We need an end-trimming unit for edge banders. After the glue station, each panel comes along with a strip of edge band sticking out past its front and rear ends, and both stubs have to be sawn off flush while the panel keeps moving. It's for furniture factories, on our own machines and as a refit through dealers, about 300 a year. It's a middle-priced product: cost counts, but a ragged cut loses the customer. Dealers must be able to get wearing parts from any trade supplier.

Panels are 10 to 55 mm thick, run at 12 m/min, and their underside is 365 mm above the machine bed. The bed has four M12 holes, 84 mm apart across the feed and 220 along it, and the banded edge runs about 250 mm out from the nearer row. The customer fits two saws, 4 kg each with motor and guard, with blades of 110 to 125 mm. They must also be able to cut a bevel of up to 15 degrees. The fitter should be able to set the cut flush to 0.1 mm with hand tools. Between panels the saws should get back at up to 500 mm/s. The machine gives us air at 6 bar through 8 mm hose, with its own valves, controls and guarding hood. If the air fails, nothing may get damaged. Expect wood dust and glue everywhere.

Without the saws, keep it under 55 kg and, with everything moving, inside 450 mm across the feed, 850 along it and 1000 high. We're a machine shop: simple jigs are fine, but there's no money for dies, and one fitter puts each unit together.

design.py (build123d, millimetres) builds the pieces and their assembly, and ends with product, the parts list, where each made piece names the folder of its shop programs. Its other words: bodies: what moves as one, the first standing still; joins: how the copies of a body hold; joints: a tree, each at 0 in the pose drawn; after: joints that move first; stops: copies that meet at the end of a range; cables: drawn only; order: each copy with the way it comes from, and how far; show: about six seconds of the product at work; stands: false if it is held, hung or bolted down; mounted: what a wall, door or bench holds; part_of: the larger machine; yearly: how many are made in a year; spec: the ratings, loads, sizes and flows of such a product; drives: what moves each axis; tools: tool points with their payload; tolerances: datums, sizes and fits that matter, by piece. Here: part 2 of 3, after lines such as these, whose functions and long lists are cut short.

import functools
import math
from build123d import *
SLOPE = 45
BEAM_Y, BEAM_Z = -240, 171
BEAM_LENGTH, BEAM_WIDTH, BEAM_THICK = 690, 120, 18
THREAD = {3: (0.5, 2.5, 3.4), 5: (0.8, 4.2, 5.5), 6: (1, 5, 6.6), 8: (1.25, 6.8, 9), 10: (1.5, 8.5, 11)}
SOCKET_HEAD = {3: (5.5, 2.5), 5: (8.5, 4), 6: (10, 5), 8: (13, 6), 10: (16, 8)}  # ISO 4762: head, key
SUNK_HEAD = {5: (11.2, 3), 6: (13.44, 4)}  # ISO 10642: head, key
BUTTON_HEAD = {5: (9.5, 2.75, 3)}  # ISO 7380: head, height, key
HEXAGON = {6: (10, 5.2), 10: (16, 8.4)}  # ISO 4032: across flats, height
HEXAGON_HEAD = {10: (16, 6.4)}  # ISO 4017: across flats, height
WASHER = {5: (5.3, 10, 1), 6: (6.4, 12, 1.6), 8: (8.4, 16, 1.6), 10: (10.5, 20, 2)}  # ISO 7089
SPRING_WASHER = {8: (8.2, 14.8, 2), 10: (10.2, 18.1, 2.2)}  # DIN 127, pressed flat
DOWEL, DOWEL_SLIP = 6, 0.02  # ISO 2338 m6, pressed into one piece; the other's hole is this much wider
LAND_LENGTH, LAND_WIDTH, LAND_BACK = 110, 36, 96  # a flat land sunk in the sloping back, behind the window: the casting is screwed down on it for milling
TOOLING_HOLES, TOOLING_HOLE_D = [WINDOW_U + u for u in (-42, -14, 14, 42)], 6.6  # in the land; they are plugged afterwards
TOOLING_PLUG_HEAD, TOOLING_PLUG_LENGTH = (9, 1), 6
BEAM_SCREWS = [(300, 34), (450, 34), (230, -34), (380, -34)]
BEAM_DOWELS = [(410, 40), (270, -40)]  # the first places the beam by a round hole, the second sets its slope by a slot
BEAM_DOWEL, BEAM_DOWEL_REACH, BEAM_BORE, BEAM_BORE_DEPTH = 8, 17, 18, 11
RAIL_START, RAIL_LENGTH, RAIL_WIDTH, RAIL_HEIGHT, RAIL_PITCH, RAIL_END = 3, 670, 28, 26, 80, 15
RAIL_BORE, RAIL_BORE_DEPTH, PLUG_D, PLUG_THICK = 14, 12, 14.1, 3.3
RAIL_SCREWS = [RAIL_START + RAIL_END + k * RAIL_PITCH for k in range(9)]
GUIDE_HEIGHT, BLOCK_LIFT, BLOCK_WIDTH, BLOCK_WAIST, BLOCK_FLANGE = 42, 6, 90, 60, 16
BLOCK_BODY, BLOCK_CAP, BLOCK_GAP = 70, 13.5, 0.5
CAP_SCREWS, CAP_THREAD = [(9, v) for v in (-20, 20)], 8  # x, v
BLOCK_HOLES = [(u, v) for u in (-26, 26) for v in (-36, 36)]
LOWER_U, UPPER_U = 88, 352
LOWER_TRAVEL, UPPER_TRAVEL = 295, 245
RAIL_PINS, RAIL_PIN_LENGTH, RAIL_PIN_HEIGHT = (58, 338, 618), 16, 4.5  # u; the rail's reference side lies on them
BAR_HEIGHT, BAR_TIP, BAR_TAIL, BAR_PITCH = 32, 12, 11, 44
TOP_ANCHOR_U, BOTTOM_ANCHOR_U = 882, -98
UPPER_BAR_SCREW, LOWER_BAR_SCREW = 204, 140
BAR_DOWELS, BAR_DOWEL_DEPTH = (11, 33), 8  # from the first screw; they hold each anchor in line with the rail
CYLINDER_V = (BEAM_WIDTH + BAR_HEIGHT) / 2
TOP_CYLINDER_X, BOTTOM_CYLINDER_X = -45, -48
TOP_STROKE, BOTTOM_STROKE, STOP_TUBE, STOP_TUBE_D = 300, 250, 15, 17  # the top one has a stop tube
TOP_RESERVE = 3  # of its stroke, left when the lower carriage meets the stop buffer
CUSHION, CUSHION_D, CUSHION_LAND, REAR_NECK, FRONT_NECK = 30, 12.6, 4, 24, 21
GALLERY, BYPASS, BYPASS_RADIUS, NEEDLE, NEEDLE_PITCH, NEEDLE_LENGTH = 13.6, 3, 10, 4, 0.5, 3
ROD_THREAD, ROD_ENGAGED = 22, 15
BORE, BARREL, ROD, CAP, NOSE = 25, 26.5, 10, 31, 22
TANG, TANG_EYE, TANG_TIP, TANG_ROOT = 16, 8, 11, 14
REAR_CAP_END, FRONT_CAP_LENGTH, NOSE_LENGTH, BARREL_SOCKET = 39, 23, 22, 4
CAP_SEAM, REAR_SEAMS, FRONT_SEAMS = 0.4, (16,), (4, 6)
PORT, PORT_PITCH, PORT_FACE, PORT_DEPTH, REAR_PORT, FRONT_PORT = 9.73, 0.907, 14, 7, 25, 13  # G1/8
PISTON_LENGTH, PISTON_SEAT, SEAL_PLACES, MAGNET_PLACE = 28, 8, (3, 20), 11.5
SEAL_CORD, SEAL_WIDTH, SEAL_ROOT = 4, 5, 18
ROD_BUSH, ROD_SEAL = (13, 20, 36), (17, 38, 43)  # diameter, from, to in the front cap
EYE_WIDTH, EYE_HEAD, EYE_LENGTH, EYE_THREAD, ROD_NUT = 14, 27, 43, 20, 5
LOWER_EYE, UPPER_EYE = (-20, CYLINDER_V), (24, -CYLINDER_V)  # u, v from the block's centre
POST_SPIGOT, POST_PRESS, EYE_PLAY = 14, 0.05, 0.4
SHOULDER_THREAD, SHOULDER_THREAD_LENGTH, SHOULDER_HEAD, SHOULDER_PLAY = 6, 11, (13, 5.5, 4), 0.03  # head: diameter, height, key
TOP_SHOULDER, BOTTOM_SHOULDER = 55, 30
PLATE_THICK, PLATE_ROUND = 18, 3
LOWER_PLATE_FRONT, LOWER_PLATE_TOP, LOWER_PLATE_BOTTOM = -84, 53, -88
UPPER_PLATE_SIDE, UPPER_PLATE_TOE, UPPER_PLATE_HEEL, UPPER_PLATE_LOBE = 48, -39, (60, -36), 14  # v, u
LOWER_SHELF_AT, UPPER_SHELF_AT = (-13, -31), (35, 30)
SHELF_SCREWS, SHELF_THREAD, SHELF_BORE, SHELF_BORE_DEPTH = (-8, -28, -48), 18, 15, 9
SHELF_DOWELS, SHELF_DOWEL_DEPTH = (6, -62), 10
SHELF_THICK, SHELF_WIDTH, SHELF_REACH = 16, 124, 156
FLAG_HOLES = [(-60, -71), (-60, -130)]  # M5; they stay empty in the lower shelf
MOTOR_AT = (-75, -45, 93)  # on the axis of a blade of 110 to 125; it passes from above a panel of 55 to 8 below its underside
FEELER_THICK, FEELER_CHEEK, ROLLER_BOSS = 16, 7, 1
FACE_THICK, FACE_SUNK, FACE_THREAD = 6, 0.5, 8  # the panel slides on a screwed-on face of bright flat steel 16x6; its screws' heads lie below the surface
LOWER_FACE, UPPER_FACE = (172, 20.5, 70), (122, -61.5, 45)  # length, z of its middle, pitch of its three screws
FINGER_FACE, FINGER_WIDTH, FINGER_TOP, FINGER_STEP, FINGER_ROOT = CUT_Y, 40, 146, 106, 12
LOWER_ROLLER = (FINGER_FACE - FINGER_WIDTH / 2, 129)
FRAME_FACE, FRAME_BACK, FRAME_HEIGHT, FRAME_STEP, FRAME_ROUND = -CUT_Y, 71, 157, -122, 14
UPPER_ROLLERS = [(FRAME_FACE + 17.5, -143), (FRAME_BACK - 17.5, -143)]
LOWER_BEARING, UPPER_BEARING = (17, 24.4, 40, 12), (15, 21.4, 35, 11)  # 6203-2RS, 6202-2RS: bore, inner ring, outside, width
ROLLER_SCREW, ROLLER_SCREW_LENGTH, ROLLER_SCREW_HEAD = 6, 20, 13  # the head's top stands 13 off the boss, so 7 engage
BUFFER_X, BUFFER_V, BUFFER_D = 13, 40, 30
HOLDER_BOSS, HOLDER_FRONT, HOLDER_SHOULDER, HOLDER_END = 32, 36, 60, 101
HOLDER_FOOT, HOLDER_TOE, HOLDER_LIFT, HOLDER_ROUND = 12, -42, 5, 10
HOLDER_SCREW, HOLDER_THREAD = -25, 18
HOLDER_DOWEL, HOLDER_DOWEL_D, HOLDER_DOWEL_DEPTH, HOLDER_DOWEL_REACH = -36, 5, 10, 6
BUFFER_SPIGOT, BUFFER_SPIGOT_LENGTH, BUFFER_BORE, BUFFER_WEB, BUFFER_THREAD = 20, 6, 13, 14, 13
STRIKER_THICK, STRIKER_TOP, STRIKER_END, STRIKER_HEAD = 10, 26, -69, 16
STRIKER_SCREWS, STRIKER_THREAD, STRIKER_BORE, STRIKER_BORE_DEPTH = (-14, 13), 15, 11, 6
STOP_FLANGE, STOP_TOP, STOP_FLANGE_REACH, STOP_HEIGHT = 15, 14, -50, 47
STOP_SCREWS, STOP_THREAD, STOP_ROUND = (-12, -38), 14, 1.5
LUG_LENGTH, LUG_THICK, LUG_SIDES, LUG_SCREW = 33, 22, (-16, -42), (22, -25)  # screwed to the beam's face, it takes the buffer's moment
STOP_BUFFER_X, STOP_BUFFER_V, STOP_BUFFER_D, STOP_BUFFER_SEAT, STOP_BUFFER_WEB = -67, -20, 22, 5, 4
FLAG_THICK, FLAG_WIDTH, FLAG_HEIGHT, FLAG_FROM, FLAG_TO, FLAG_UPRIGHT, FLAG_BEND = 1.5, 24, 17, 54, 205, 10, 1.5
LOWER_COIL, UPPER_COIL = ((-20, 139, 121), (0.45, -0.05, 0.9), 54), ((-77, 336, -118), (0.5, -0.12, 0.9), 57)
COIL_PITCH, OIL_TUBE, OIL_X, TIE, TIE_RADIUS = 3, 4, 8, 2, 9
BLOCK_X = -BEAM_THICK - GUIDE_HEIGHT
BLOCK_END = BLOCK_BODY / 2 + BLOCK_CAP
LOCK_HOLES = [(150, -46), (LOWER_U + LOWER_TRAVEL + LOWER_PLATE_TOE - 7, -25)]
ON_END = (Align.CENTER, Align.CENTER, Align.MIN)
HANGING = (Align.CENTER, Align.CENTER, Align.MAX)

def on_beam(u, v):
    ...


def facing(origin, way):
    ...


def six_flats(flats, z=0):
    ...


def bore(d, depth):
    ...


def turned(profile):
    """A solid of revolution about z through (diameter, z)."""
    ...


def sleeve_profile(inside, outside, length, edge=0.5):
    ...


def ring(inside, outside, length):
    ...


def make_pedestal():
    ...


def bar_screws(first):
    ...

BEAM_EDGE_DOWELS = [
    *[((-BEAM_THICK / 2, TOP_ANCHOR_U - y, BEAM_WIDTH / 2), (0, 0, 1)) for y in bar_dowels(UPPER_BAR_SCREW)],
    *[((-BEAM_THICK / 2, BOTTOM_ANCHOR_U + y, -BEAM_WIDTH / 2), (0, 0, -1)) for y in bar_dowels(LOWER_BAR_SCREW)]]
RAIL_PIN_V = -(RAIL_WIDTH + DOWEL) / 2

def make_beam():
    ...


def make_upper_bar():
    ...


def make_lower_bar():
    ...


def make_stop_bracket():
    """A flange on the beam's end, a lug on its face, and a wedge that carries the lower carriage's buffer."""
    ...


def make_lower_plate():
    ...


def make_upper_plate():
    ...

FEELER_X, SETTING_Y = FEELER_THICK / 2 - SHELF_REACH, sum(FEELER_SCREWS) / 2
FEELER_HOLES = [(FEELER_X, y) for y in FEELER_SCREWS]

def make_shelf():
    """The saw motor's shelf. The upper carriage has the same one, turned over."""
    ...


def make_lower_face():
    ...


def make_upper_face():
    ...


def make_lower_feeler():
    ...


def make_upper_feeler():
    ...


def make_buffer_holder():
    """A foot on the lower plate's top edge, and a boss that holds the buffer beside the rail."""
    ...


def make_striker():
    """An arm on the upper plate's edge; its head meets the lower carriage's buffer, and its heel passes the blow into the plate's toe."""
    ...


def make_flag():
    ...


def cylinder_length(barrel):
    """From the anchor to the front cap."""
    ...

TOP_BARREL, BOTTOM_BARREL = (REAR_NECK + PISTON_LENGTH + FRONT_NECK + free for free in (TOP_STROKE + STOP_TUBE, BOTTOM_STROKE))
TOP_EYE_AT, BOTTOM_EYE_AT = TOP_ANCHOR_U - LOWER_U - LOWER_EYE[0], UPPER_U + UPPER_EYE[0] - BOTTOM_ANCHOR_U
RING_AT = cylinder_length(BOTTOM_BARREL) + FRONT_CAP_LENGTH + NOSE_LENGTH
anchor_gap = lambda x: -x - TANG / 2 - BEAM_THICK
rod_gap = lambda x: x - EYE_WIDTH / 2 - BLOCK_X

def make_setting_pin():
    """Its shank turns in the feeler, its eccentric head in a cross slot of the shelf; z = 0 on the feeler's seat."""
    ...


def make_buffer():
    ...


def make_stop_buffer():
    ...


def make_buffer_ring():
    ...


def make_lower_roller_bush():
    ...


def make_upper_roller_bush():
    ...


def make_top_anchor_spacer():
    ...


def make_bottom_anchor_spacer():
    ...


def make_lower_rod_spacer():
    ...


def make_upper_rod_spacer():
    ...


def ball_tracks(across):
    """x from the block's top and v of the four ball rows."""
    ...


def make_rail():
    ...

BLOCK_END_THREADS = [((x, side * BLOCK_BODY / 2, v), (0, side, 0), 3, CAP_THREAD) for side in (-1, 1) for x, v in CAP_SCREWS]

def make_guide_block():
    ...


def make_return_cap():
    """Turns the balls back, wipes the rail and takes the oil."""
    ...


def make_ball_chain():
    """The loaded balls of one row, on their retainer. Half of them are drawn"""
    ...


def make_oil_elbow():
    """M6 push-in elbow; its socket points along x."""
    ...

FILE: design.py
# ---------------------------------------------------------------- bought: cylinders, along z from the anchor, ports toward y

def port(z, passage):
    with Locations(facing((0, CAP / 2, z), (0, 1, 0))):
        bore(17, CAP / 2 - PORT_FACE)
        bore(PORT, CAP / 2 - PORT_FACE + PORT_DEPTH)
        bore(passage, CAP / 2)


def cushion_bypass(z, length):
    """From the face of the cap's neck past the needle to the port."""
    with Locations((-BYPASS_RADIUS, 0, z + length / 2)):
        Cylinder(BYPASS / 2, abs(length), mode=Mode.SUBTRACT)
    with Locations(facing((-CAP / 2, 0, z), (-1, 0, 0))):
        bore(NEEDLE, CAP / 2)


def seams(places):
    """Fine grooves round a cap."""
    return [corner for z in places for corner in ((CAP, z - CAP_SEAM), (CAP - 2 * CAP_SEAM, z), (CAP, z + CAP_SEAM))]


def make_rear_cap():
    floor, neck, mouth = REAR_CAP_END - BARREL_SOCKET, BORE - 0.1, CUSHION_D + 0.1
    face = floor + REAR_NECK
    with BuildPart() as cap:
        add(turned([(0, -TANG_TIP), (CAP - 8, -TANG_TIP), (CAP - 2, 3 - TANG_TIP), (CAP - 2, TANG_ROOT - 1), (CAP, TANG_ROOT), *seams(REAR_SEAMS), (CAP, REAR_CAP_END - 3),
                    (CAP - 2, REAR_CAP_END), (BARREL, REAR_CAP_END), (BARREL, floor), (neck, floor), (neck, face), (mouth, face), (mouth, face - CUSHION_LAND),
                    (GALLERY, face - CUSHION_LAND), (GALLERY, REAR_PORT - 4), (0, REAR_PORT - 4)]))
        with Locations((TANG / 2 + 10, 0, TANG_ROOT - 2), (-TANG / 2 - 10, 0, TANG_ROOT - 2)):
            Box(20, CAP, CAP, align=HANGING, mode=Mode.SUBTRACT)
        Cylinder(TANG_EYE / 2 + 0.02, CAP, rotation=(0, 90, 0), mode=Mode.SUBTRACT)
        port(REAR_PORT, 5)
        cushion_bypass(REAR_PORT, face - REAR_PORT)
    return cap.part


def make_front_cap():
    end, face, neck, mouth = FRONT_CAP_LENGTH + NOSE_LENGTH, BARREL_SOCKET - FRONT_NECK, BORE - 0.1, CUSHION_D + 0.1
    (bush, bush_from, bush_to), (groove, seal_from, seal_to) = ROD_BUSH, ROD_SEAL
    with BuildPart() as cap:
        add(turned([(BARREL, 0), (CAP - 2, 0), (CAP, 2), *seams(FRONT_SEAMS), (CAP, FRONT_CAP_LENGTH - 1), (CAP - 2, FRONT_CAP_LENGTH), (NOSE, FRONT_CAP_LENGTH), (NOSE, end - 1),
                    (NOSE - 2, end), (ROD + 1, end), (ROD + 1, seal_to), (groove, seal_to), (groove, seal_from), (ROD + 1, seal_from), (ROD + 1, bush_to),
                    (bush, bush_to), (bush, bush_from), (GALLERY, bush_from), (GALLERY, face + CUSHION_LAND), (mouth, face + CUSHION_LAND), (mouth, face),
                    (neck, face), (neck, BARREL_SOCKET), (BARREL, BARREL_SOCKET)]))
        port(FRONT_PORT, 5)
        cushion_bypass(FRONT_PORT, face - FRONT_PORT)
    return cap.part


def make_cushion_needle():
    with BuildPart() as needle:
        add(turned([(0, -NEEDLE_LENGTH - 1), (NEEDLE, -NEEDLE_LENGTH), (NEEDLE, 0), (0, 0)]))
        Box(NEEDLE, 0.8, 1, align=HANGING, mode=Mode.SUBTRACT)
    return needle.part


def make_barrel(length):
    return ring(BORE, BARREL, length)


def make_piston():
    d = BORE - 0.3
    grooves = [p for z in sorted((*SEAL_PLACES, MAGNET_PLACE)) for p in ((d, z), (SEAL_ROOT, z), (SEAL_ROOT, z + SEAL_WIDTH), (d, z + SEAL_WIDTH))]
    return turned([(PISTON_SEAT, 0), (d, 0), *grooves, (d, PISTON_LENGTH), (PISTON_SEAT, PISTON_LENGTH)])


def seal(inside):
    """A round ring as it is before fitting, in the middle of its groove"""
    with BuildPart() as piece:
        with Locations((0, 0, SEAL_WIDTH / 2)):
            Torus((inside + SEAL_CORD) / 2, SEAL_CORD / 2)
    return piece.part


def make_piston_rod(length, stop_tube=0):
    """With a cushion sleeve on each side of the piston, as one solid"""
    front = PISTON_LENGTH + stop_tube
    tube = [(STOP_TUBE_D, PISTON_LENGTH), (STOP_TUBE_D, front)] if stop_tube else []
    return turned([(0, -CUSHION), (CUSHION_D - 1, -CUSHION), (CUSHION_D, 1 - CUSHION), (CUSHION_D, 0), (PISTON_SEAT, 0), (PISTON_SEAT, PISTON_LENGTH), *tube,
                   (CUSHION_D, front), (CUSHION_D, front + CUSHION - 1), (ROD, front + CUSHION), (ROD, length - 1), (ROD - 2, length), (0, length)])


def make_rod_end():
    """Its eye is at the origin, about x; the shank hangs down."""
    with BuildPart() as end:
        add(turned([(0, -EYE_LENGTH), (18, -EYE_LENGTH), (19, 0.5 - EYE_LENGTH), (19, 6.5 - EYE_LENGTH), (15, 8 - EYE_LENGTH), (15, -18), (10, -11), (0, -11)]))
        with Locations((0, 0, -EYE_LENGTH)):
            Box(17, 20, EYE_LENGTH, align=ON_END, mode=Mode.INTERSECT)
        with Locations(facing((0, 0, 0), (1, 0, 0))):
            add(turned([(0, -EYE_WIDTH / 2), (13, -EYE_WIDTH / 2), (16, -5.2), (EYE_HEAD - 3, -5.2), (EYE_HEAD, -3), (EYE_HEAD, 3), (EYE_HEAD - 3, 5.2), (16, 5.2),
                        (13, EYE_WIDTH / 2), (0, EYE_WIDTH / 2)]))
            Cylinder(5.02, EYE_WIDTH, mode=Mode.SUBTRACT)
        with Locations(facing((0, 0, -EYE_LENGTH), (0, 0, -1))):
            bore(ROD, EYE_THREAD)
    return end.part


def make_flow_control():
    """Elbow flow control, G1/8, with a socket for 8 mm hose along x."""
    with BuildPart() as valve:
        add(turned([(0, -6), (PORT, -6), (PORT, 0), (14, 0), (14, 3), (16, 3), (16, 18), (13, 19), (6, 19), (6, 22), (14, 22), (15, 23), (15, 27), (13, 28), (0, 28)]))
        extrude(six_flats(10, 19), 2)
        with PolarLocations(7.7, 16):
            with Locations((0, 0, 22)):
                Cylinder(0.7, 6, align=ON_END, mode=Mode.SUBTRACT)
        with Locations(facing((0, 0, 11.5), (1, 0, 0))):
            add(turned([(0, 0), (12, 0), (12, 9), (15.6, 11), (15.6, 24), (11, 24), (11, 25.5), (14.5, 25.5), (14.5, 27), (0, 27)]))
        with Locations(facing((27, 0, 11.5), (1, 0, 0))):
            bore(8, 16)
            bore(4, 27)
        with Locations((0, 0, 14)):
            bore(5, 20)
    return valve.part


# ---------------------------------------------------------------- bought: fasteners

def key_socket(key, top, depth):
    extrude(six_flats(key, top), -depth, mode=Mode.SUBTRACT)


@functools.cache
def cap_screw(d, length):
    head, key = SOCKET_HEAD[d]
    with BuildPart() as screw:
        add(turned([(0, -length), (d - 1.2, -length), (d, 0.6 - length), (d, 0), (head, 0), (head, 0.9 * d), (head - 0.18 * d, d), (0, d)]))
        key_socket(key, d, 0.55 * d)
    return screw.part


@functools.cache
def sunk_screw(d, length):
    head, key = SUNK_HEAD[d]
    with BuildPart() as screw:
        add(turned([(0, -length), (d - 1.2, -length), (d, 0.6 - length), (d, (d - head) / 2), (head, 0), (0, 0)]))
        key_socket(key, 0, 0.44 * d)
    return screw.part


def button_screw(d, length):
    head, height, key = BUTTON_HEAD[d]
    with BuildPart() as screw:
        with BuildSketch(Plane.XZ):
            with BuildLine():
                Polyline((0.3 * head, height), (0, height), (0, -length), (d / 2 - 0.6, -length), (d / 2, 0.6 - length), (d / 2, 0), (head / 2, 0), (head / 2, 0.4))
                RadiusArc((head / 2, 0.4), (0.3 * head, height), -d)
            make_face()
        revolve(axis=Axis.Z)
        key_socket(key, height, 0.4 * d)
    return screw.part


def hexagon(flats, height):
    with BuildPart() as piece:
        extrude(six_flats(flats), height)
        add(turned([(0, 0), (flats, 0), (1.2 * flats, 0.07 * flats), (1.2 * flats, height - 0.07 * flats), (flats, height), (0, height)]), mode=Mode.INTERSECT)
    return piece.part


def hexagon_screw(d, length):
    with BuildPart() as screw:
        add(hexagon(*HEXAGON_HEAD[d]))
        add(turned([(0, -length), (d - 1.2, -length), (d, 0.6 - length), (d, 1), (0, 1)]))
    return screw.part


def shoulder_screw(length):
    (head, height, key), d, shank = SHOULDER_HEAD, SHOULDER_THREAD, TANG_EYE - SHOULDER_PLAY
    tip = -length - SHOULDER_THREAD_LENGTH
    with BuildPart() as screw:
        add(turned([(0, tip), (d - 1.2, tip), (d, tip + 0.6), (d, -length), (shank - 0.6, -length), (shank, 0.3 - length), (shank, 0), (head, 0), (head, height - 0.6), (head - 1.2, height), (0, height)]))
        key_socket(key, height, 0.6 * height)
    return screw.part


@functools.cache
def nut(d, height=None):
    with BuildPart() as piece:
        add(hexagon(HEXAGON[d][0], height or HEXAGON[d][1]))
        Cylinder(d / 2, 4 * d, mode=Mode.SUBTRACT)
    return piece.part


@functools.cache
def washer(d):
    return ring(*WASHER[d])


@functools.cache
def spring_washer(d):
    with BuildPart() as piece:
        add(ring(*SPRING_WASHER[d]))
        Box(2 * d, 0.8, d, align=(Align.MIN, Align.CENTER, Align.CENTER), mode=Mode.SUBTRACT)
    return piece.part


def dowel(d, length):
    return turned([(0, 0), (0.8 * d, 0), (d, 0.1 * d), (d, length - 0.1 * d), (0.8 * d, length), (0, length)])


def make_hole_plug():
    (head, height), shank = TOOLING_PLUG_HEAD, TOOLING_HOLE_D + 0.1
    return turned([(0, -TOOLING_PLUG_LENGTH), (shank - 1, -TOOLING_PLUG_LENGTH), (shank, 1 - TOOLING_PLUG_LENGTH), (shank, 0), (head, 0), (head - 2 * height, height), (0, height)])


def inner_ring(bearing):
    return ring(bearing[0], bearing[1], bearing[3])


def outer_ring(bearing):
    return turned(sleeve_profile(bearing[1] + 0.2, bearing[2], bearing[3], 0.3))


# ---------------------------------------------------------------- places

BEAM = Location((0, BEAM_Y, BEAM_Z), (SLOPE, 0, 0))
LOWER, UPPER = (BEAM * Pos(BLOCK_X, u, 0) for u in (LOWER_U, UPPER_U))
LOWER_PLATE, UPPER_PLATE = LOWER * Rot(-SLOPE, 0, 0), UPPER * Rot(-SLOPE, 0, 0)
LOWER_SHELF = LOWER_PLATE * Pos(-PLATE_THICK, *LOWER_SHELF_AT)
UPPER_SHELF = UPPER_PLATE * Pos(-PLATE_THICK, *UPPER_SHELF_AT) * Rot(180, 0, 0)
LOWER_FEELER = LOWER_SHELF * Pos(-SHELF_REACH, 0, SHELF_THICK / 2)
UPPER_FEELER = UPPER_SHELF * Pos(-SHELF_REACH, 0, SHELF_THICK / 2) * Rot(180, 0, 0)
FLAG = UPPER_SHELF * Pos(FLAG_HOLES[0][0], 0, -SHELF_THICK / 2) * Rot(180, 0, 0)
STRIKER = UPPER * Pos(0, 0, UPPER_PLATE_SIDE)
UPPER_BAR = BEAM * Pos(-BEAM_THICK / 2, TOP_ANCHOR_U, CYLINDER_V) * Rot(0, 0, 180)
LOWER_BAR = BEAM * Pos(-BEAM_THICK / 2, BOTTOM_ANCHOR_U, -CYLINDER_V) * Rot(0, 180, 0)
TOP_CYLINDER = BEAM * Pos(TOP_CYLINDER_X, TOP_ANCHOR_U, CYLINDER_V) * Rot(90, 0, 0)
BOTTOM_CYLINDER = BEAM * Pos(BOTTOM_CYLINDER_X, BOTTOM_ANCHOR_U, -CYLINDER_V) * Rot(-90, 0, 0)
CYLINDERS, CARRIAGES, SHELVES = (TOP_CYLINDER, BOTTOM_CYLINDER), (LOWER, UPPER), (LOWER_SHELF, UPPER_SHELF)
OUT, IN, UP_SLOPE, DOWN_SLOPE = Rot(0, -90, 0), Rot(0, 90, 0), Rot(-90, 0, 0), Rot(90, 0, 0)
up = lambda z: Pos(0, 0, z)
on_washer = lambda d: up(WASHER[d][2])
on_both = lambda d: up(WASHER[d][2] + SPRING_WASHER[d][2])

PISTON_HOME = REAR_CAP_END - BARREL_SOCKET + REAR_NECK
TOP_PISTON_AT, BOTTOM_PISTON_AT = PISTON_HOME + TOP_STROKE - TOP_RESERVE, PISTON_HOME + BOTTOM_STROKE - UPPER_TRAVEL
TOP_ROD, BOTTOM_ROD = (eye - EYE_LENGTH + ROD_ENGAGED - piston for eye, piston in ((TOP_EYE_AT, TOP_PISTON_AT), (BOTTOM_EYE_AT, BOTTOM_PISTON_AT)))
PISTONS = [TOP_CYLINDER * up(TOP_PISTON_AT), BOTTOM_CYLINDER * up(BOTTOM_PISTON_AT)]
FRONT_CAPS = [TOP_CYLINDER * up(cylinder_length(TOP_BARREL)), BOTTOM_CYLINDER * up(cylinder_length(BOTTOM_BARREL))]
EYES = [TOP_CYLINDER * up(TOP_EYE_AT), BOTTOM_CYLINDER * up(BOTTOM_EYE_AT)]
PORTS = [cap * Pos(0, PORT_FACE, z) * Rot(-90, 0, 0) * Rot(0, 0, turn) for cap, z, turn in (
    (TOP_CYLINDER, REAR_PORT, -75), (FRONT_CAPS[0], FRONT_PORT, 105), (BOTTOM_CYLINDER, REAR_PORT, 90), (FRONT_CAPS[1], FRONT_PORT, 90))]
NEEDLES = [cap * Pos(0.3 - CAP / 2, 0, z) * OUT for caps, z in ((CYLINDERS, REAR_PORT), (FRONT_CAPS, FRONT_PORT)) for cap in caps]
ANCHORS = [BEAM * Pos(-BEAM_THICK, u, v) * OUT for u, v in ((TOP_ANCHOR_U, CYLINDER_V), (BOTTOM_ANCHOR_U, -CYLINDER_V))]
ANCHOR_SEATS = [place * up(anchor_gap(x) + TANG + EYE_PLAY) for place, x in zip(ANCHORS, (TOP_CYLINDER_X, BOTTOM_CYLINDER_X))]
ANCHOR_NUT_SEAT = ANCHORS[0] * up(-BEAM_THICK) * Rot(180, 0, 0)
ROD_SEATS = [LOWER * Pos(0, *LOWER_EYE) * IN, UPPER * Pos(0, *UPPER_EYE) * IN]
ROD_NUT_SEATS = [place * up(-PLATE_THICK) * Rot(180, 0, 0) for place in ROD_SEATS]
RAIL_SEATS = [BEAM * Pos(-BEAM_THICK - RAIL_HEIGHT, u, 0) * OUT for u in RAIL_SCREWS]
BLOCK_SEATS = [place * Pos(-PLATE_THICK, u, v) * OUT for place in CARRIAGES for u, v in BLOCK_HOLES]
BAR_SEATS = [place * Pos(0, y, BAR_HEIGHT / 2) for place, first in ((UPPER_BAR, UPPER_BAR_SCREW), (LOWER_BAR, LOWER_BAR_SCREW)) for y in bar_screws(first)]
STOP_SEATS = [BEAM * Pos(-BEAM_THICK / 2, -STOP_FLANGE, v) * DOWN_SLOPE for v in STOP_SCREWS]
LUG_SEAT = BEAM * Pos(-BEAM_THICK - LUG_THICK, *LUG_SCREW) * OUT
SHELF_SEATS = [place * Pos(PLATE_THICK - SHELF_BORE_DEPTH, y, 0) * IN for place in SHELVES for y in SHELF_SCREWS]
FEELER_SEATS = [place * Pos(x, y, -SHELF_THICK / 2) * Rot(180, 0, 0) for place in SHELVES for x, y in FEELER_HOLES]
STRIKER_SEATS = [STRIKER * Pos(-PLATE_THICK / 2, u, STRIKER_THICK - STRIKER_BORE_DEPTH) for u in STRIKER_SCREWS]
FLAG_SEATS = [FLAG * Pos(0, -y, FLAG_THICK) for x, y in FLAG_HOLES]
HOLDER_SEAT = LOWER_PLATE * Pos(-PLATE_THICK / 2, HOLDER_SCREW, LOWER_PLATE_TOP + HOLDER_FOOT)
BUFFER = LOWER * Pos(BUFFER_X, HOLDER_END, BUFFER_V) * UP_SLOPE
STOP_BUFFER = BEAM * Pos(STOP_BUFFER_X, -STOP_FLANGE - STOP_BUFFER_SEAT, STOP_BUFFER_V) * UP_SLOPE
FACE_PLACES = [LOWER_FEELER * Pos(FEELER_THICK / 2, FINGER_FACE, LOWER_FACE[1]) * UP_SLOPE, UPPER_FEELER * Pos(FEELER_THICK / 2, FRAME_FACE, UPPER_FACE[1]) * DOWN_SLOPE]
FACE_SEATS = [place * Pos(0, k * face[2], -FACE_SUNK) for place, face in zip(FACE_PLACES, (LOWER_FACE, UPPER_FACE)) for k in (-1, 0, 1)]
LOWER_WHEEL = LOWER_FEELER * Pos(FEELER_CHEEK + ROLLER_BOSS, *LOWER_ROLLER) * IN
UPPER_WHEELS = [UPPER_FEELER * Pos(FEELER_CHEEK + ROLLER_BOSS, y, z) * IN for y, z in UPPER_ROLLERS]
RETURN_CAPS = [place * Rot(turn, 0, 0) * Pos(0, BLOCK_BODY / 2, 0) for place in CARRIAGES for turn in (0, 180)]
OIL_ELBOWS = [place * Pos(OIL_X, BLOCK_END, 0) * UP_SLOPE * Rot(0, 0, turn) for place, turn in ((LOWER, -135), (UPPER, 75))]

if __name__ == "__main__":
    shelf, pin, block, return_cap, chain = make_shelf(), make_setting_pin(), make_guide_block(), make_return_cap(), make_ball_chain()
    rear_cap, front_cap, piston, rod_end, flow_control = make_rear_cap(), make_front_cap(), make_piston(), make_rod_end(), make_flow_control()
    piston_seal, magnet = seal(SEAL_ROOT), ring(SEAL_ROOT, BORE - 0.6, SEAL_WIDTH)
    rod_seal, rod_bush = seal(ROD_SEAL[0] - 2 * SEAL_CORD), ring(ROD + 0.06, ROD_BUSH[0], ROD_BUSH[2] - ROD_BUSH[1])
    plug, oil_elbow, beam_dowel, upper_bush = turned(sleeve_profile(0, PLUG_D, PLUG_THICK, 0.2)), make_oil_elbow(), dowel(BEAM_DOWEL, 30), make_upper_roller_bush()
    upper_inner, upper_outer = inner_ring(UPPER_BEARING), outer_ring(UPPER_BEARING)
    rail_pin, bar_dowel, shelf_dowel = dowel(DOWEL, RAIL_PIN_LENGTH), dowel(DOWEL, 2 * BAR_DOWEL_DEPTH), dowel(DOWEL, 2 * SHELF_DOWEL_DEPTH)
    needle, hole_plug = make_cushion_needle(), make_hole_plug()
    assembly = Compound(children=[
        Location() * make_pedestal(),  # Pedestal-1
        *[Pos(LAND_BACK, *on_beam(u, 0)) * IN * hole_plug for u in TOOLING_HOLES],  # Hole plug
        BEAM * make_beam(),  # Beam-1
        *[BEAM * Pos(-BEAM_DOWEL_REACH, u, v) * IN * beam_dowel for u, v in BEAM_DOWELS],  # Beam dowel
        *[BEAM * Pos(BEAM_BORE_DEPTH - BEAM_THICK, u, v) * OUT * cap_screw(10, 25) for u, v in BEAM_SCREWS],  # Beam screw
        BEAM * Pos(-BEAM_THICK, *LOCK_HOLES[0]) * OUT * hexagon_screw(10, 80),  # Lock screw-1
        *[BEAM * Pos(-BEAM_THICK - RAIL_PIN_HEIGHT, u, RAIL_PIN_V) * IN * rail_pin for u in RAIL_PINS],  # Rail pin
        BEAM * Pos(BLOCK_X, RAIL_START, 0) * make_rail(),  # Rail-1
        *[seat * up(-RAIL_BORE_DEPTH) * cap_screw(8, 30) for seat in RAIL_SEATS],  # Rail screw
        *[seat * up(-PLUG_THICK - 0.1) * plug for seat in RAIL_SEATS],  # Rail plug
        *[place * block for place in CARRIAGES],  # Guide block
        *[place * return_cap for place in RETURN_CAPS],  # Return cap
        *[place * Pos(x, BLOCK_CAP - 3, v) * UP_SLOPE * cap_screw(3, 16) for place in RETURN_CAPS for x, v in CAP_SCREWS],  # Cap screw
        *[place * Pos(x, 0, v) * chain for place in CARRIAGES for x, v in ball_tracks(RAIL_WIDTH / 2 + 1)],  # Ball chain
        *[place * oil_elbow for place in OIL_ELBOWS],  # Oil elbow
        *[BEAM * facing(place, way) * up(-BAR_DOWEL_DEPTH) * bar_dowel for place, way in BEAM_EDGE_DOWELS],  # Bar dowel
        UPPER_BAR * make_upper_bar(),  # Upper bar-1
        LOWER_BAR * make_lower_bar(),  # Lower bar-1
        *[seat * washer(8) for seat in BAR_SEATS],  # Bar washer
        *[seat * on_washer(8) * spring_washer(8) for seat in BAR_SEATS],  # Bar spring washer
        *[seat * on_both(8) * cap_screw(8, 50) for seat in BAR_SEATS],  # Bar screw
        BEAM * make_stop_bracket(),  # Stop bracket-1
        *[seat * washer(8) for seat in STOP_SEATS],  # Stop washer
        *[seat * on_washer(8) * spring_washer(8) for seat in STOP_SEATS],  # Stop spring washer
        *[seat * on_both(8) * cap_screw(8, 30) for seat in STOP_SEATS],  # Stop screw
        LUG_SEAT * washer(8),  # Lug washer-1
        LUG_SEAT * on_washer(8) * cap_screw(8, 40),  # Lug screw-1
        STOP_BUFFER * make_stop_buffer(),  # Stop buffer-1
        STOP_BUFFER * up(STOP_BUFFER_WEB) * washer(5),  # Stop buffer washer-1
        STOP_BUFFER * up(STOP_BUFFER_WEB) * on_washer(5) * button_screw(5, 16),  # Stop buffer screw-1
        *[place * rear_cap for place in CYLINDERS],  # Rear cap
        TOP_CYLINDER * up(REAR_CAP_END - BARREL_SOCKET) * make_barrel(TOP_BARREL),  # Top barrel-1
        BOTTOM_CYLINDER * up(REAR_CAP_END - BARREL_SOCKET) * make_barrel(BOTTOM_BARREL),  # Bottom barrel-1
        *[place * front_cap for place in FRONT_CAPS],  # Front cap
        *[place * needle for place in NEEDLES],  # Cushion needle
        *[place * up(ROD_BUSH[1]) * rod_bush for place in FRONT_CAPS],  # Rod bush
        *[place * up(ROD_SEAL[1]) * rod_seal for place in FRONT_CAPS],  # Rod seal
        *[place * piston for place in PISTONS],  # Piston
        *[place * up(z) * piston_seal for place in PISTONS for z in SEAL_PLACES],  # Piston seal
        *[place * up(MAGNET_PLACE) * magnet for place in PISTONS],  # Piston magnet
        PISTONS[0] * make_piston_rod(TOP_ROD, STOP_TUBE),  # Top piston rod-1
        PISTONS[1] * make_piston_rod(BOTTOM_ROD),  # Bottom piston rod-1
        *[place * flow_control for place in PORTS],  # Flow control
        BOTTOM_CYLINDER * up(RING_AT) * make_buffer_ring(),  # Buffer ring-1
        *[place * up(-EYE_LENGTH - ROD_NUT) * nut(10, ROD_NUT) for place in EYES],  # Rod nut
        *[place * rod_end for place in EYES],  # Rod end
        ANCHORS[0] * make_top_anchor_spacer(),  # Top anchor spacer-1
        ANCHORS[1] * make_bottom_anchor_spacer(),  # Bottom anchor spacer-1
        *[seat * washer(8) for seat in ANCHOR_SEATS],  # Anchor washer
        ANCHOR_SEATS[0] * on_washer(8) * shoulder_screw(TOP_SHOULDER),  # Top anchor bolt-1
        ANCHOR_SEATS[1] * on_washer(8) * shoulder_screw(BOTTOM_SHOULDER),  # Bottom anchor bolt-1
        ANCHOR_NUT_SEAT * washer(SHOULDER_THREAD),  # Anchor nut washer-1
        ANCHOR_NUT_SEAT * on_washer(SHOULDER_THREAD) * nut(SHOULDER_THREAD),  # Anchor nut-1
        ROD_SEATS[0] * make_lower_rod_spacer(),  # Lower rod spacer-1
        ROD_SEATS[1] * make_upper_rod_spacer(),  # Upper rod spacer-1
        ROD_SEATS[0] * up(rod_gap(TOP_CYLINDER_X) + EYE_WIDTH) * cap_screw(10, 55),  # Lower eye bolt-1
        ROD_SEATS[1] * up(rod_gap(BOTTOM_CYLINDER_X) + EYE_WIDTH) * cap_screw(10, 50),  # Upper eye bolt-1
        *[seat * washer(10) for seat in ROD_NUT_SEATS],  # Eye washer
        *[seat * on_washer(10) * spring_washer(10) for seat in ROD_NUT_SEATS],  # Eye spring washer
        *[seat * on_both(10) * nut(10) for seat in ROD_NUT_SEATS],  # Eye nut
        LOWER_PLATE * make_lower_plate(),  # Lower plate-1
        UPPER_PLATE * make_upper_plate(),  # Upper plate-1
        *[seat * washer(10) for seat in BLOCK_SEATS],  # Block washer
        *[seat * on_washer(10) * spring_washer(10) for seat in BLOCK_SEATS],  # Block spring washer
        *[seat * on_both(10) * cap_screw(10, 35) for seat in BLOCK_SEATS],  # Block screw
        *[place * Pos(SHELF_DOWEL_DEPTH, y, 0) * OUT * shelf_dowel for place in SHELVES for y in SHELF_DOWELS],  # Shelf dowel
        *[place * shelf for place in SHELVES],  # Shelf
        *[seat * cap_screw(8, 25) for seat in SHELF_SEATS],  # Shelf screw
        *[place * Pos(FEELER_X, SETTING_Y, SHELF_THICK / 2) * pin for place in SHELVES],  # Setting pin
        LOWER_FEELER * make_lower_feeler(),  # Lower feeler-1
        UPPER_FEELER * make_upper_feeler(),  # Upper feeler-1
        FACE_PLACES[0] * make_lower_face(),  # Lower face-1
        FACE_PLACES[1] * make_upper_face(),  # Upper face-1
        *[seat * sunk_screw(5, 12) for seat in FACE_SEATS],  # Face screw
        *[seat * washer(8) for seat in FEELER_SEATS],  # Feeler washer
        *[seat * on_washer(8) * spring_washer(8) for seat in FEELER_SEATS],  # Feeler spring washer
        *[seat * on_both(8) * cap_screw(8, 30) for seat in FEELER_SEATS],  # Feeler screw
        LOWER_WHEEL * inner_ring(LOWER_BEARING),  # Lower roller inner ring-1
        LOWER_WHEEL * outer_ring(LOWER_BEARING),  # Lower roller-1
        LOWER_WHEEL * up(LOWER_BEARING[3]) * make_lower_roller_bush(),  # Lower roller bush-1
        LOWER_WHEEL * up(ROLLER_SCREW_HEAD) * sunk_screw(ROLLER_SCREW, ROLLER_SCREW_LENGTH),  # Lower roller screw-1
        *[place * upper_inner for place in UPPER_WHEELS],  # Upper roller inner ring
        *[place * upper_outer for place in UPPER_WHEELS],  # Upper roller
        *[place * up(UPPER_BEARING[3]) * upper_bush for place in UPPER_WHEELS],  # Upper roller bush
        *[place * up(ROLLER_SCREW_HEAD) * sunk_screw(ROLLER_SCREW, ROLLER_SCREW_LENGTH) for place in UPPER_WHEELS],  # Upper roller screw
        LOWER * make_buffer_holder(),  # Buffer holder-1
        LOWER_PLATE * Pos(-PLATE_THICK / 2, HOLDER_DOWEL, LOWER_PLATE_TOP - HOLDER_DOWEL_DEPTH) * dowel(HOLDER_DOWEL_D, HOLDER_DOWEL_DEPTH + HOLDER_DOWEL_REACH),  # Holder dowel-1
        HOLDER_SEAT * washer(8),  # Holder washer-1
        HOLDER_SEAT * on_washer(8) * cap_screw(8, 30),  # Holder screw-1
        BUFFER * make_buffer(),  # Buffer-1
        BUFFER * up(BUFFER_WEB - BUFFER_SPIGOT_LENGTH) * washer(6),  # Buffer washer-1
        BUFFER * up(BUFFER_WEB - BUFFER_SPIGOT_LENGTH) * on_washer(6) * cap_screw(6, 25),  # Buffer screw-1
        STRIKER * make_striker(),  # Striker-1
        *[seat * cap_screw(6, 16) for seat in STRIKER_SEATS],  # Striker screw
        FLAG * make_flag(),  # Flag-1
        *[seat * washer(5) for seat in FLAG_SEATS],  # Flag washer
        *[seat * on_washer(5) * cap_screw(5, 12) for seat in FLAG_SEATS],  # Flag screw
    ])


# ---------------------------------------------------------------- the product

def copies(name, *numbers):
    return [f"{name}-{n}" for n in numbers]


def run(name, count, k=0):
    """The k-th run of count copies."""
    return copies(name, *range(k * count + 1, (k + 1) * count + 1))


def point(place, x=0, y=0, z=0):
    return [round(c, 3) for c in (place * Pos(x, y, z)).position]


def way(place, x=0, y=0, z=0):
    return [round(c, 5) for c in (place * Pos(x, y, z)).position - place.position]


def made(name, material, finish, **more):
    return {name: {"folder": name.lower().replace(" ", "_"), "material": material, "finish": finish, **more}}


def standard(bought, finish, *names):
    return {name: {"bought": bought, "finish": finish} for name in names}


def unit_part(name, bought, material, finish, grams, *threads):
    return {name: {"bought": bought, "material": material, "finish": finish, "grams": grams, **({"threads": list(threads)} if threads else {})}}


def thread(male, d, pitch, start, end):
    return {"male": male, "d": d, "pitch": pitch, "from": list(start), "to": list(end)}


def port_thread(z):
    return thread(False, PORT, PORT_PITCH, (0, PORT_FACE, z), (0, PORT_FACE - PORT_DEPTH, z))


def needle_thread(z):
    return thread(False, NEEDLE, NEEDLE_PITCH, (-CAP / 2, 0, z), (-GALLERY / 2, 0, z))


def rod_thread(length):
    return thread(True, ROD, 1.25, (0, 0, length), (0, 0, length - ROD_THREAD))


def shoulder_thread(length):
    return thread(True, SHOULDER_THREAD, THREAD[SHOULDER_THREAD][0], (0, 0, -length), (0, 0, -length - SHOULDER_THREAD_LENGTH))


def put(names, way_in, travel):
    return {"put": names, "from": list(way_in), "travel": travel}


def fasten(way_in, travel, *layers):
    return [put(names, way_in, travel) for names in layers]


def coil_plane(coil):
    centre, axis, radius = coil
    return BEAM * Location(Plane(centre, x_dir=Vector(0, 1, 0).cross(Vector(axis)), z_dir=axis))


def along(body, route):
    return [[body, point(BEAM, *place), way(BEAM, *Vector(heading).normalized())] for place, heading in route]


def oil_tube(body, elbow, lead, coil, start, sense):
    """From the block's elbow, through the lead (x, u, v) and three turns of the coil."""
    plane, through = coil_plane(coil), [[body, point(elbow, 8, 0, 8), way(elbow, 1)], *along(body, lead)]
    for k in range(19):
        angle, layer = math.radians(start + sense * 60 * k), k / 6 - 1.5
        r = coil[2] + COIL_PITCH * layer
        through.append([body, point(plane, r * math.cos(angle), r * math.sin(angle), -COIL_PITCH * layer), way(plane, -sense * math.sin(angle), sense * math.cos(angle))])
    return {"d": OIL_TUBE, "finish": "clear", "through": through}


def coil_tie(body, coil, angle, tail=()):
    """A cable tie round the coil's turns."""
    place = coil_plane(coil) * Rot(0, 0, angle) * Pos(coil[2], 0, 0)
    loop = [[body, point(place, TIE_RADIUS * math.cos(t), k / 2, TIE_RADIUS * math.sin(t)), way(place, -math.sin(t), 0, math.cos(t))]
            for k in range(5) for t in [math.radians(90 * k - 45)]]
    return {"d": TIE, "finish": "black plastic", "through": loop + along(body, tail)}


ALUMINIUM, STEEL, TURNING_STEEL, ZINC, BLACK, WHITE, AMBER = ("aluminium 6061-T6", "mild steel S235", "free-cutting steel 11SMnPb30", "zinc steel",
                                                              "blackened steel", "#eceef3 paint", "#b9bb7c plastic")
GUIDE = "linear guide HGR30 with ball blocks HGW30CC"
AIR_CYLINDER = "double-acting air cylinder, bore 25, ISO 6432 mounting, long adjustable cushions of 30 mm, 6 bar"
FRONT, BACK, ABOVE, BELOW = (-1, 0, 0), (1, 0, 0), (0, 0, 1), (0, 0, -1)
UPHILL, DOWNHILL, OVER, UNDER = way(BEAM, 0, 1), way(BEAM, 0, -1), way(BEAM, 0, 0, 1), way(BEAM, 0, 0, -1)
RIDING = 144  # the upper slide, with its rollers on a panel of 18
SIDES, ENDS = ("Lower", "Upper"), ("Top", "Bottom")


def block_parts(k):
    return run("Guide block", 1, k) + run("Return cap", 2, k) + run("Cap screw", 4, k) + run("Ball chain", 4, k)


def cylinder_case(k):
    return [f"{ENDS[k]} barrel-1"] + [f"{name}-{k + 1}" for name in ("Rear cap", "Front cap", "Rod bush", "Rod seal")] + copies("Cushion needle", k + 1, k + 3)


def cylinder_rod(k):
    return [f"{ENDS[k]} piston rod-1", f"Piston-{k + 1}", f"Piston magnet-{k + 1}"] + run("Piston seal", 2, k)


def carriage(k):
    own = [f"{name}-{k + 1}" for name in ("Oil elbow", "Rod nut", "Rod end", "Eye washer", "Eye spring washer", "Eye nut")]
    screws = [copy for name in ("Block washer", "Block spring washer", "Block screw") for copy in run(name, 4, k)]
    return [f"{SIDES[k]} {name}-1" for name in ("plate", "rod spacer", "eye bolt")] + block_parts(k) + cylinder_rod(k) + own + screws


def bracket(k):
    screws = [copy for name in ("Shelf dowel", "Feeler washer", "Feeler spring washer", "Feeler screw") for copy in run(name, 2, k)]
    rollers = [copy for name in ("inner ring", "bush", "screw") for copy in run(f"{SIDES[k]} roller {name}", k + 1)]
    return [f"Shelf-{k + 1}", f"Setting pin-{k + 1}", f"{SIDES[k]} feeler-1", f"{SIDES[k]} face-1"] + run("Face screw", 3, k) + run("Shelf screw", len(SHELF_SCREWS), k) + screws + rollers

def bar_steps(k):
    side, way_in = SIDES[1 - k], (OVER, UNDER)[k]
    return [{"group": f"{side} bar", "steps": [{"put": [f"{side} bar-1"]}, put([f"{ENDS[k]} anchor spacer-1"], FRONT, 30)]},
            *fasten(way_in, 60, run("Bar dowel", 2, k), [f"@{side} bar"], *[run(name, 2, k) for name in ("Bar washer", "Bar spring washer", "Bar screw")])]


def cylinder_steps(k):
    out, ports = (DOWNHILL, OVER) if k == 0 else (UPHILL, UNDER), run("Flow control", 2, k)
    steps = [{"put": cylinder_case(k) + cylinder_rod(k)}, put(ports, out[1], 20), *([put(["Buffer ring-1"], out[0], 60)] if k else []),
             *fasten(out[0], 40, [f"Rod nut-{k + 1}"], [f"Rod end-{k + 1}"]), put([f"{SIDES[k]} eye bolt-1"], BACK, 70), put([f"{SIDES[k]} rod spacer-1"], FRONT, 50)]
    return [{"group": f"{ENDS[k]} cylinder", "steps": steps},
            *fasten(FRONT, 80, [f"@{ENDS[k]} cylinder"], [f"Anchor washer-{k + 1}"], [f"{ENDS[k]} anchor bolt-1"])]


def carriage_steps(k, extras):
    side, seat, screws = SIDES[k], (ABOVE, BELOW)[k], (BELOW, ABOVE)[k]
    rollers = [run(f"{side} roller{name}", k + 1) for name in (" inner ring", "", " bush", " screw")]
    feeler = [{"put": [f"{side} feeler-1"]}, *fasten((0, 1 - 2 * k, 0), 30, [f"{side} face-1"], run("Face screw", 3, k)),
              *fasten(BACK, 30, rollers[0] + rollers[1], *rollers[2:])]
    steps = [{"put": [f"{side} plate-1"]}, *extras, *fasten(FRONT, 30, run("Shelf dowel", 2, k), [f"Shelf-{k + 1}"]), put(run("Shelf screw", len(SHELF_SCREWS), k), BACK, 45)]
    return [{"group": f"{side} carriage", "steps": steps}, put([f"@{side} carriage"], FRONT, 70),
            *fasten(FRONT, 45, run("Block washer", 4, k), run("Block spring washer", 4, k), run("Block screw", 4, k)),
            *fasten(FRONT, 45, *[[f"Eye {name}-{k + 1}"] for name in ("washer", "spring washer", "nut")]),
            {"group": f"{side} feeler", "steps": feeler}, *fasten(seat, 20, [f"Setting pin-{k + 1}"], [f"@{side} feeler"]),
            *fasten(screws, 40, run("Feeler washer", 2, k), run("Feeler spring washer", 2, k), run("Feeler screw", 2, k))]


product = {
    "name": "Pneumatic end-trimming unit for an edge bander",
    "yearly": 300,
    "pieces": {
        **made("Pedestal", "cast iron", WHITE),
        **made("Beam", STEEL, BLACK), **made("Upper bar", STEEL, BLACK), **made("Lower bar", STEEL, BLACK),
        **made("Lower plate", ALUMINIUM, "aluminium"), **made("Upper plate", ALUMINIUM, "aluminium"), **made("Shelf", ALUMINIUM, "aluminium"),
        **made("Lower feeler", "steel C45", "chrome"), **made("Upper feeler", "steel C45", "chrome"),
        **made("Lower face", "steel C45", "steel"), **made("Upper face", "steel C45", "steel"),
        **made("Stop bracket", ALUMINIUM, WHITE), **made("Buffer holder", ALUMINIUM, WHITE), **made("Striker", ALUMINIUM, WHITE),
        **made("Flag", "stainless steel 304", "stainless steel"),
        **made("Setting pin", TURNING_STEEL, BLACK),
        **made("Buffer", "TPU", AMBER), **made("Stop buffer", "TPU", AMBER), **made("Buffer ring", "TPU", AMBER),  # cast polyurethane, 90 Shore A
        **made("Lower roller bush", TURNING_STEEL, BLACK), **made("Upper roller bush", TURNING_STEEL, BLACK),
        **made("Top anchor spacer", "steel C45", ZINC), **made("Bottom anchor spacer", "steel C45", ZINC),
        **made("Lower rod spacer", TURNING_STEEL, ZINC), **made("Upper rod spacer", TURNING_STEEL, ZINC),
        **unit_part("Rail", GUIDE, "steel", "#55565a paint", 3040),
        **unit_part("Guide block", GUIDE, "steel", BLACK, 960, *[thread(False, 10, 1.5, (0, u, v), (BLOCK_FLANGE, u, v)) for u, v in BLOCK_HOLES],
                    *[thread(False, 3, 0.5, (x, u, v), (x, u - side * depth, v)) for (x, u, v), (_, side, _), d, depth in BLOCK_END_THREADS]),
        **unit_part("Cap screw", GUIDE, "steel", BLACK, 1.2, thread(True, 3, 0.5, (0, 0, 0), (0, 0, -16))),
        **unit_part("Return cap", GUIDE, "acetal (POM)", "black plastic", 30, thread(False, 6, 0.75, (OIL_X, BLOCK_CAP, 0), (OIL_X, BLOCK_CAP - 6, 0))),
        **unit_part("Ball chain", GUIDE, "steel", "chrome", 4),
        **unit_part("Rail plug", "rail hole plug C8", "PA6", "black plastic", 0.5),
        **unit_part("Hole plug", "ribbed hole plug 6.6", "LDPE", "white plastic", 0.3),
        **unit_part("Oil elbow", "push-in elbow M6x0.75 for 4 mm tube", "brass", "brass", 7, thread(True, 6, 0.75, (0, 0, 0), (0, 0, -5))),
        **unit_part("Rear cap", AIR_CYLINDER, "aluminium", "aluminium", 85, port_thread(REAR_PORT), needle_thread(REAR_PORT)),
        **unit_part("Front cap", AIR_CYLINDER, "aluminium", "aluminium", 62, port_thread(FRONT_PORT), needle_thread(FRONT_PORT)),
        **unit_part("Top barrel", AIR_CYLINDER, "stainless steel", "#3f3e39 paint", 186),
        **unit_part("Bottom barrel", AIR_CYLINDER, "stainless steel", "#3f3e39 paint", 155),
        **unit_part("Rod bush", AIR_CYLINDER, "bronze", "bronze", 6), **unit_part("Rod seal", AIR_CYLINDER, "TPU", "blue plastic", 1),
        **unit_part("Piston", AIR_CYLINDER, "aluminium", "aluminium", 25), **unit_part("Piston seal", AIR_CYLINDER, "rubber NBR", "black rubber", 1),
        **unit_part("Piston magnet", AIR_CYLINDER, "ferrite", "dark grey plastic", 3),
        **unit_part("Cushion needle", AIR_CYLINDER, "steel", ZINC, 0.3, thread(True, NEEDLE, NEEDLE_PITCH, (0, 0, 0), (0, 0, -NEEDLE_LENGTH))),
        **unit_part("Top piston rod", AIR_CYLINDER, "steel", "chrome", 315, rod_thread(TOP_ROD)),
        **unit_part("Bottom piston rod", AIR_CYLINDER, "steel", "chrome", 270, rod_thread(BOTTOM_ROD)),
        **unit_part("Flow control", "elbow flow control G1/8 for 8 mm hose, 10 bar", "PBT", "#e4e2da plastic", 20, thread(True, PORT, PORT_PITCH, (0, 0, 0), (0, 0, -6))),
        **unit_part("Rod end", "rod end SI10, M10x1.25", "steel", ZINC, 72, thread(False, ROD, 1.25, (0, 0, -EYE_LENGTH), (0, 0, EYE_THREAD - EYE_LENGTH))),
        **unit_part("Top anchor bolt", f"shoulder screw ISO 7379 8x{TOP_SHOULDER}, M6, 12.9", "steel", BLACK, 29, shoulder_thread(TOP_SHOULDER)),
        **unit_part("Bottom anchor bolt", f"shoulder screw ISO 7379 8x{BOTTOM_SHOULDER}, M6, 12.9", "steel", BLACK, 19, shoulder_thread(BOTTOM_SHOULDER)),
        **standard("BEARING 6203", "steel", "Lower roller", "Lower roller inner ring"),
        **standard("BEARING 6202", "steel", "Upper roller", "Upper roller inner ring"),
        **standard("ISO2338 8x30", "steel", "Beam dowel"), **standard("ISO2338 5x16", "steel", "Holder dowel"),
        **standard("ISO2338 6x16", "steel", "Rail pin", "Bar dowel"), **standard("ISO2338 6x20", "steel", "Shelf dowel"),
        **unit_part("Lock screw", "hexagon screw ISO 4017 M10x80, 10.9", "steel", BLACK, 55, thread(True, 10, 1.5, (0, 0, 0), (0, 0, -80))),
        **standard("ISO4762 M10x25", BLACK, "Beam screw"), **standard("ISO4762 M10x35", ZINC, "Block screw"),
        **standard("ISO4762 M10x55", ZINC, "Lower eye bolt"), **standard("ISO4762 M10x50", ZINC, "Upper eye bolt"),
        **standard("ISO4762 M8x30", BLACK, "Rail screw"), **standard("ISO4762 M8x30", ZINC, "Stop screw", "Feeler screw", "Holder screw"),
        **standard("ISO4762 M8x50", ZINC, "Bar screw"), **standard("ISO4762 M8x40", BLACK, "Lug screw"), **standard("ISO4762 M8x25", BLACK, "Shelf screw"),
        **standard("ISO4762 M6x16", ZINC, "Striker screw"), **standard("ISO4762 M6x25", ZINC, "Buffer screw"),
        **standard("ISO7380 M5x16", ZINC, "Stop buffer screw"), **standard("ISO4762 M5x12", ZINC, "Flag screw"),
        **standard("ISO10642 M6x20", BLACK, "Lower roller screw", "Upper roller screw"), **standard("ISO10642 M5x12", BLACK, "Face screw"),
        **standard("ISO4032 M10", ZINC, "Eye nut"), **standard("ISO4032 M6", ZINC, "Anchor nut"), **standard("ISO4035 M10x1.25", ZINC, "Rod nut"),
        **standard("ISO7089 M10", ZINC, "Block washer", "Eye washer"), **standard("ISO7089 M8", BLACK, "Anchor washer", "Lug washer"),
        **standard("ISO7089 M8", ZINC, "Bar washer", "Stop washer", "Feeler washer", "Holder washer"),
        **standard("ISO7089 M6", ZINC, "Buffer washer", "Anchor nut washer"), **standard("ISO7089 M5", ZINC, "Stop buffer washer", "Flag washer"),
        **unit_part("Block spring washer", "spring washer DIN 127 B10", "spring steel", ZINC, 2.5),
        **unit_part("Eye spring washer", "spring washer DIN 127 B10", "spring steel", ZINC, 2.5),
        **unit_part("Bar spring washer", "spring washer DIN 127 B8", "spring steel", ZINC, 1.6),
        **unit_part("Stop spring washer", "spring washer DIN 127 B8", "spring steel", ZINC, 1.6),
        **unit_part("Feeler spring washer", "spring washer DIN 127 B8", "spring steel", ZINC, 1.6),
    },
    "bodies": {
        "frame": ["Pedestal-1"],
        "lower carriage": carriage(0) + bracket(0) + [f"{name}-1" for name in ("Buffer holder", "Holder dowel", "Holder washer", "Holder screw", "Buffer", "Buffer washer", "Buffer screw")],
        "upper carriage": carriage(1) + bracket(1) + ["Striker-1", "Buffer ring-1", "Flag-1"] + run("Striker screw", 2) + run("Flag washer", 2) + run("Flag screw", 2),
        "lower roller": ["Lower roller-1"], "front roller": ["Upper roller-1"], "rear roller": ["Upper roller-2"],
    },
    "joins": [
        *[[dowel_copy, "Pedestal-1", "press"] for dowel_copy in run("Beam dowel", 2)],  # all dowels are m6 in H7, drawn at their nominal size
        *[[plug_copy, "Pedestal-1", "press"] for plug_copy in run("Hole plug", len(TOOLING_HOLES))],
        *[[plug_copy, "Rail-1", "press"] for plug_copy in run("Rail plug", len(RAIL_SCREWS))],
        *[[dowel_copy, "Beam-1", "press"] for dowel_copy in run("Rail pin", len(RAIL_PINS)) + run("Bar dowel", len(BEAM_EDGE_DOWELS))],
        *[[dowel_copy, f"{side} plate-1", "press"] for k, side in enumerate(SIDES) for dowel_copy in run("Shelf dowel", 2, k)],
        ["Holder dowel-1", "Lower plate-1", "press"], ["Top anchor spacer-1", "Upper bar-1", "press"], ["Bottom anchor spacer-1", "Lower bar-1", "press"],
        ["Buffer ring-1", "Bottom piston rod-1", "press"], ["Rod bush-1", "Front cap-1", "press"], ["Rod bush-2", "Front cap-2", "press"],
    ],
    # The press fit alone holds each anchor's post in its bar.
    "tolerances": {
        **{f"{end} anchor spacer": {"features": [{"at": [(POST_SPIGOT + POST_PRESS) / 2, 0, -BEAM_THICK / 2], "size": "h7", "ra": 0.8}]} for end in ENDS},
        **{f"{side} bar": {"features": [{"at": [0, 0, POST_SPIGOT / 2], "size": "H7", "ra": 0.8}]} for side in SIDES},
    },
    "joints": [
        {"name": "upper slide", "type": "slide", "on": "frame", "moves": "upper carriage", "at": point(UPPER), "axis": UPHILL, "range": [0, UPPER_TRAVEL]},
        {"name": "lower slide", "type": "slide", "on": "frame", "moves": "lower carriage", "at": point(LOWER), "axis": UPHILL, "range": [0, LOWER_TRAVEL],
         "after": {"upper slide": UPPER_TRAVEL}},  # the upper carriage leads: else buffer and striker meet after 50
        {"name": "lower roller", "type": "hinge", "on": "lower carriage", "moves": "lower roller", "at": point(LOWER_WHEEL), "axis": BACK},
        {"name": "front roller", "type": "hinge", "on": "upper carriage", "moves": "front roller", "at": point(UPPER_WHEELS[0]), "axis": BACK},
        {"name": "rear roller", "type": "hinge", "on": "upper carriage", "moves": "rear roller", "at": point(UPPER_WHEELS[1]), "axis": BACK},
    ],
    "stops": [
        {"joint": "lower slide", "at": 0, "between": ["Lower plate-1", "Stop buffer-1"]},
        {"joint": "lower slide", "at": LOWER_TRAVEL, "between": ["Buffer-1", "Striker-1"]},
        {"joint": "upper slide", "at": 0, "between": ["Buffer ring-1", "Front cap-2"]},
        {"joint": "upper slide", "at": UPPER_TRAVEL, "between": ["Piston-2", "Front cap-2"]},
    ],
    # At 6 bar, less friction, a bore of 25 pushes with 264 N and pulls with 222 N.
    "drives": [
        {"joint": "lower slide", "by": ["Top barrel-1", "Top piston rod-1"], "rated": 222, "peak": 264, "speed": 500},
        {"joint": "upper slide", "by": ["Bottom barrel-1", "Bottom piston rod-1"], "rated": 222, "peak": 264, "speed": 500},
    ],
    "tools": [{"on": f"Shelf-{k + 1}", "at": point(place, *MOTOR_AT), "payload_kg": 4} for k, place in enumerate(SHELVES)],
    # Supply: air at 6 bar from the host, one 5/3 valve and regulator a cylinder, by 8 mm hose into the four flow controls.
    # While the panel pushes the lower carriage, the host holds that cylinder at 2 to 4 bar.
    # At a stop the host's valves close and hold the carriages; without air they sink onto their buffers. The host's interlocked hood guards them.
    # The unit carries no electrics: saw motors, their cables and the proximity switch belong to the host.
    # A pressure switch comes loose in the box, for the host's air line ahead of the valves; it stops the feed at 4.5 bar.
    # Oil: one 4 mm tube from each block to the host's lubricator, coiled for shipping. The lower one is led over the top cylinder, which it clears all the way up.
    "cables": [
        oil_tube("lower carriage", OIL_ELBOWS[0], [((-68, 162, 22), (-0.1, 1, 0.9)), ((-70, 178, 74), (0, -0.1, 1)), ((-65, 173, 120), (0.5, 0.1, 0.9))], LOWER_COIL, 115, -1),
        oil_tube("upper carriage", OIL_ELBOWS[1], [((-45, 410, -45), (0, 0.1, -1)), ((-52, 412, -100), (-0.4, -0.1, -1))], UPPER_COIL, 105, 1),
        coil_tie("lower carriage", LOWER_COIL, 105, [((-52, 262, 132), (-0.2, 1, -0.1))]),
        coil_tie("upper carriage", UPPER_COIL, 75),
    ],
    "order": [
        {"put": ["Pedestal-1"]}, put(run("Hole plug", len(TOOLING_HOLES)), BACK, 15),
        *fasten(FRONT, 40, run("Beam dowel", 2), ["Beam-1"], run("Beam screw", 4), run("Rail pin", len(RAIL_PINS))),
        put(["Lock screw-1"], FRONT, 90),
        *fasten(FRONT, 40, ["Rail-1"], run("Rail screw", len(RAIL_SCREWS)), run("Rail plug", len(RAIL_SCREWS))),
        put(block_parts(0), DOWNHILL, 150), put(block_parts(1), UPHILL, 400), put(run("Oil elbow", 2), UPHILL, 20),
        *bar_steps(0), *bar_steps(1),
        {"group": "stop", "steps": [{"put": ["Stop bracket-1"]}, *fasten(UPHILL, 30, ["Stop buffer-1"], ["Stop buffer washer-1"], ["Stop buffer screw-1"])]},
        *fasten(DOWNHILL, 40, ["@stop"], *[run(name, 2) for name in ("Stop washer", "Stop spring washer", "Stop screw")]),
        *fasten(FRONT, 50, ["Lug washer-1"], ["Lug screw-1"]),
        *cylinder_steps(0), *fasten(BACK, 25, ["Anchor nut washer-1"], ["Anchor nut-1"]), *cylinder_steps(1),
        *carriage_steps(0, [*fasten(ABOVE, 40, ["Holder dowel-1"], ["Buffer holder-1"], ["Holder washer-1"], ["Holder screw-1"]),
                            *fasten(UPHILL, 65, ["Buffer-1"], ["Buffer washer-1"], ["Buffer screw-1"])]),
        *carriage_steps(1, fasten(OVER, 40, ["Striker-1"], run("Striker screw", 2))),
        *fasten(ABOVE, 25, ["Flag-1"], run("Flag washer", 2), run("Flag screw", 2)),
    ],
    # Both carriages rise and the lower one cuts the panel's front end. The upper one lands on the panel, rides along it and cuts its rear end.
    "show": [
        {"move": {"upper slide": UPPER_TRAVEL}, "seconds": 0.9},
        {"move": {"lower slide": LOWER_TRAVEL}, "seconds": 1.1},
        {"move": {"lower slide": 0, "lower roller": 360}, "seconds": 1.1, "steady": True},
        {"move": {"upper slide": RIDING}, "seconds": 0.6},
        {"move": {"front roller": 1080, "rear roller": 1080}, "seconds": 1.6, "steady": True},
        {"move": {"upper slide": 0}, "seconds": 0.6, "steady": True},
    ],
    "mounted": ["Pedestal-1"],  # bolted down: the carriages overhang the foot
    "stands": False,
    "part_of": "edge banding machine",
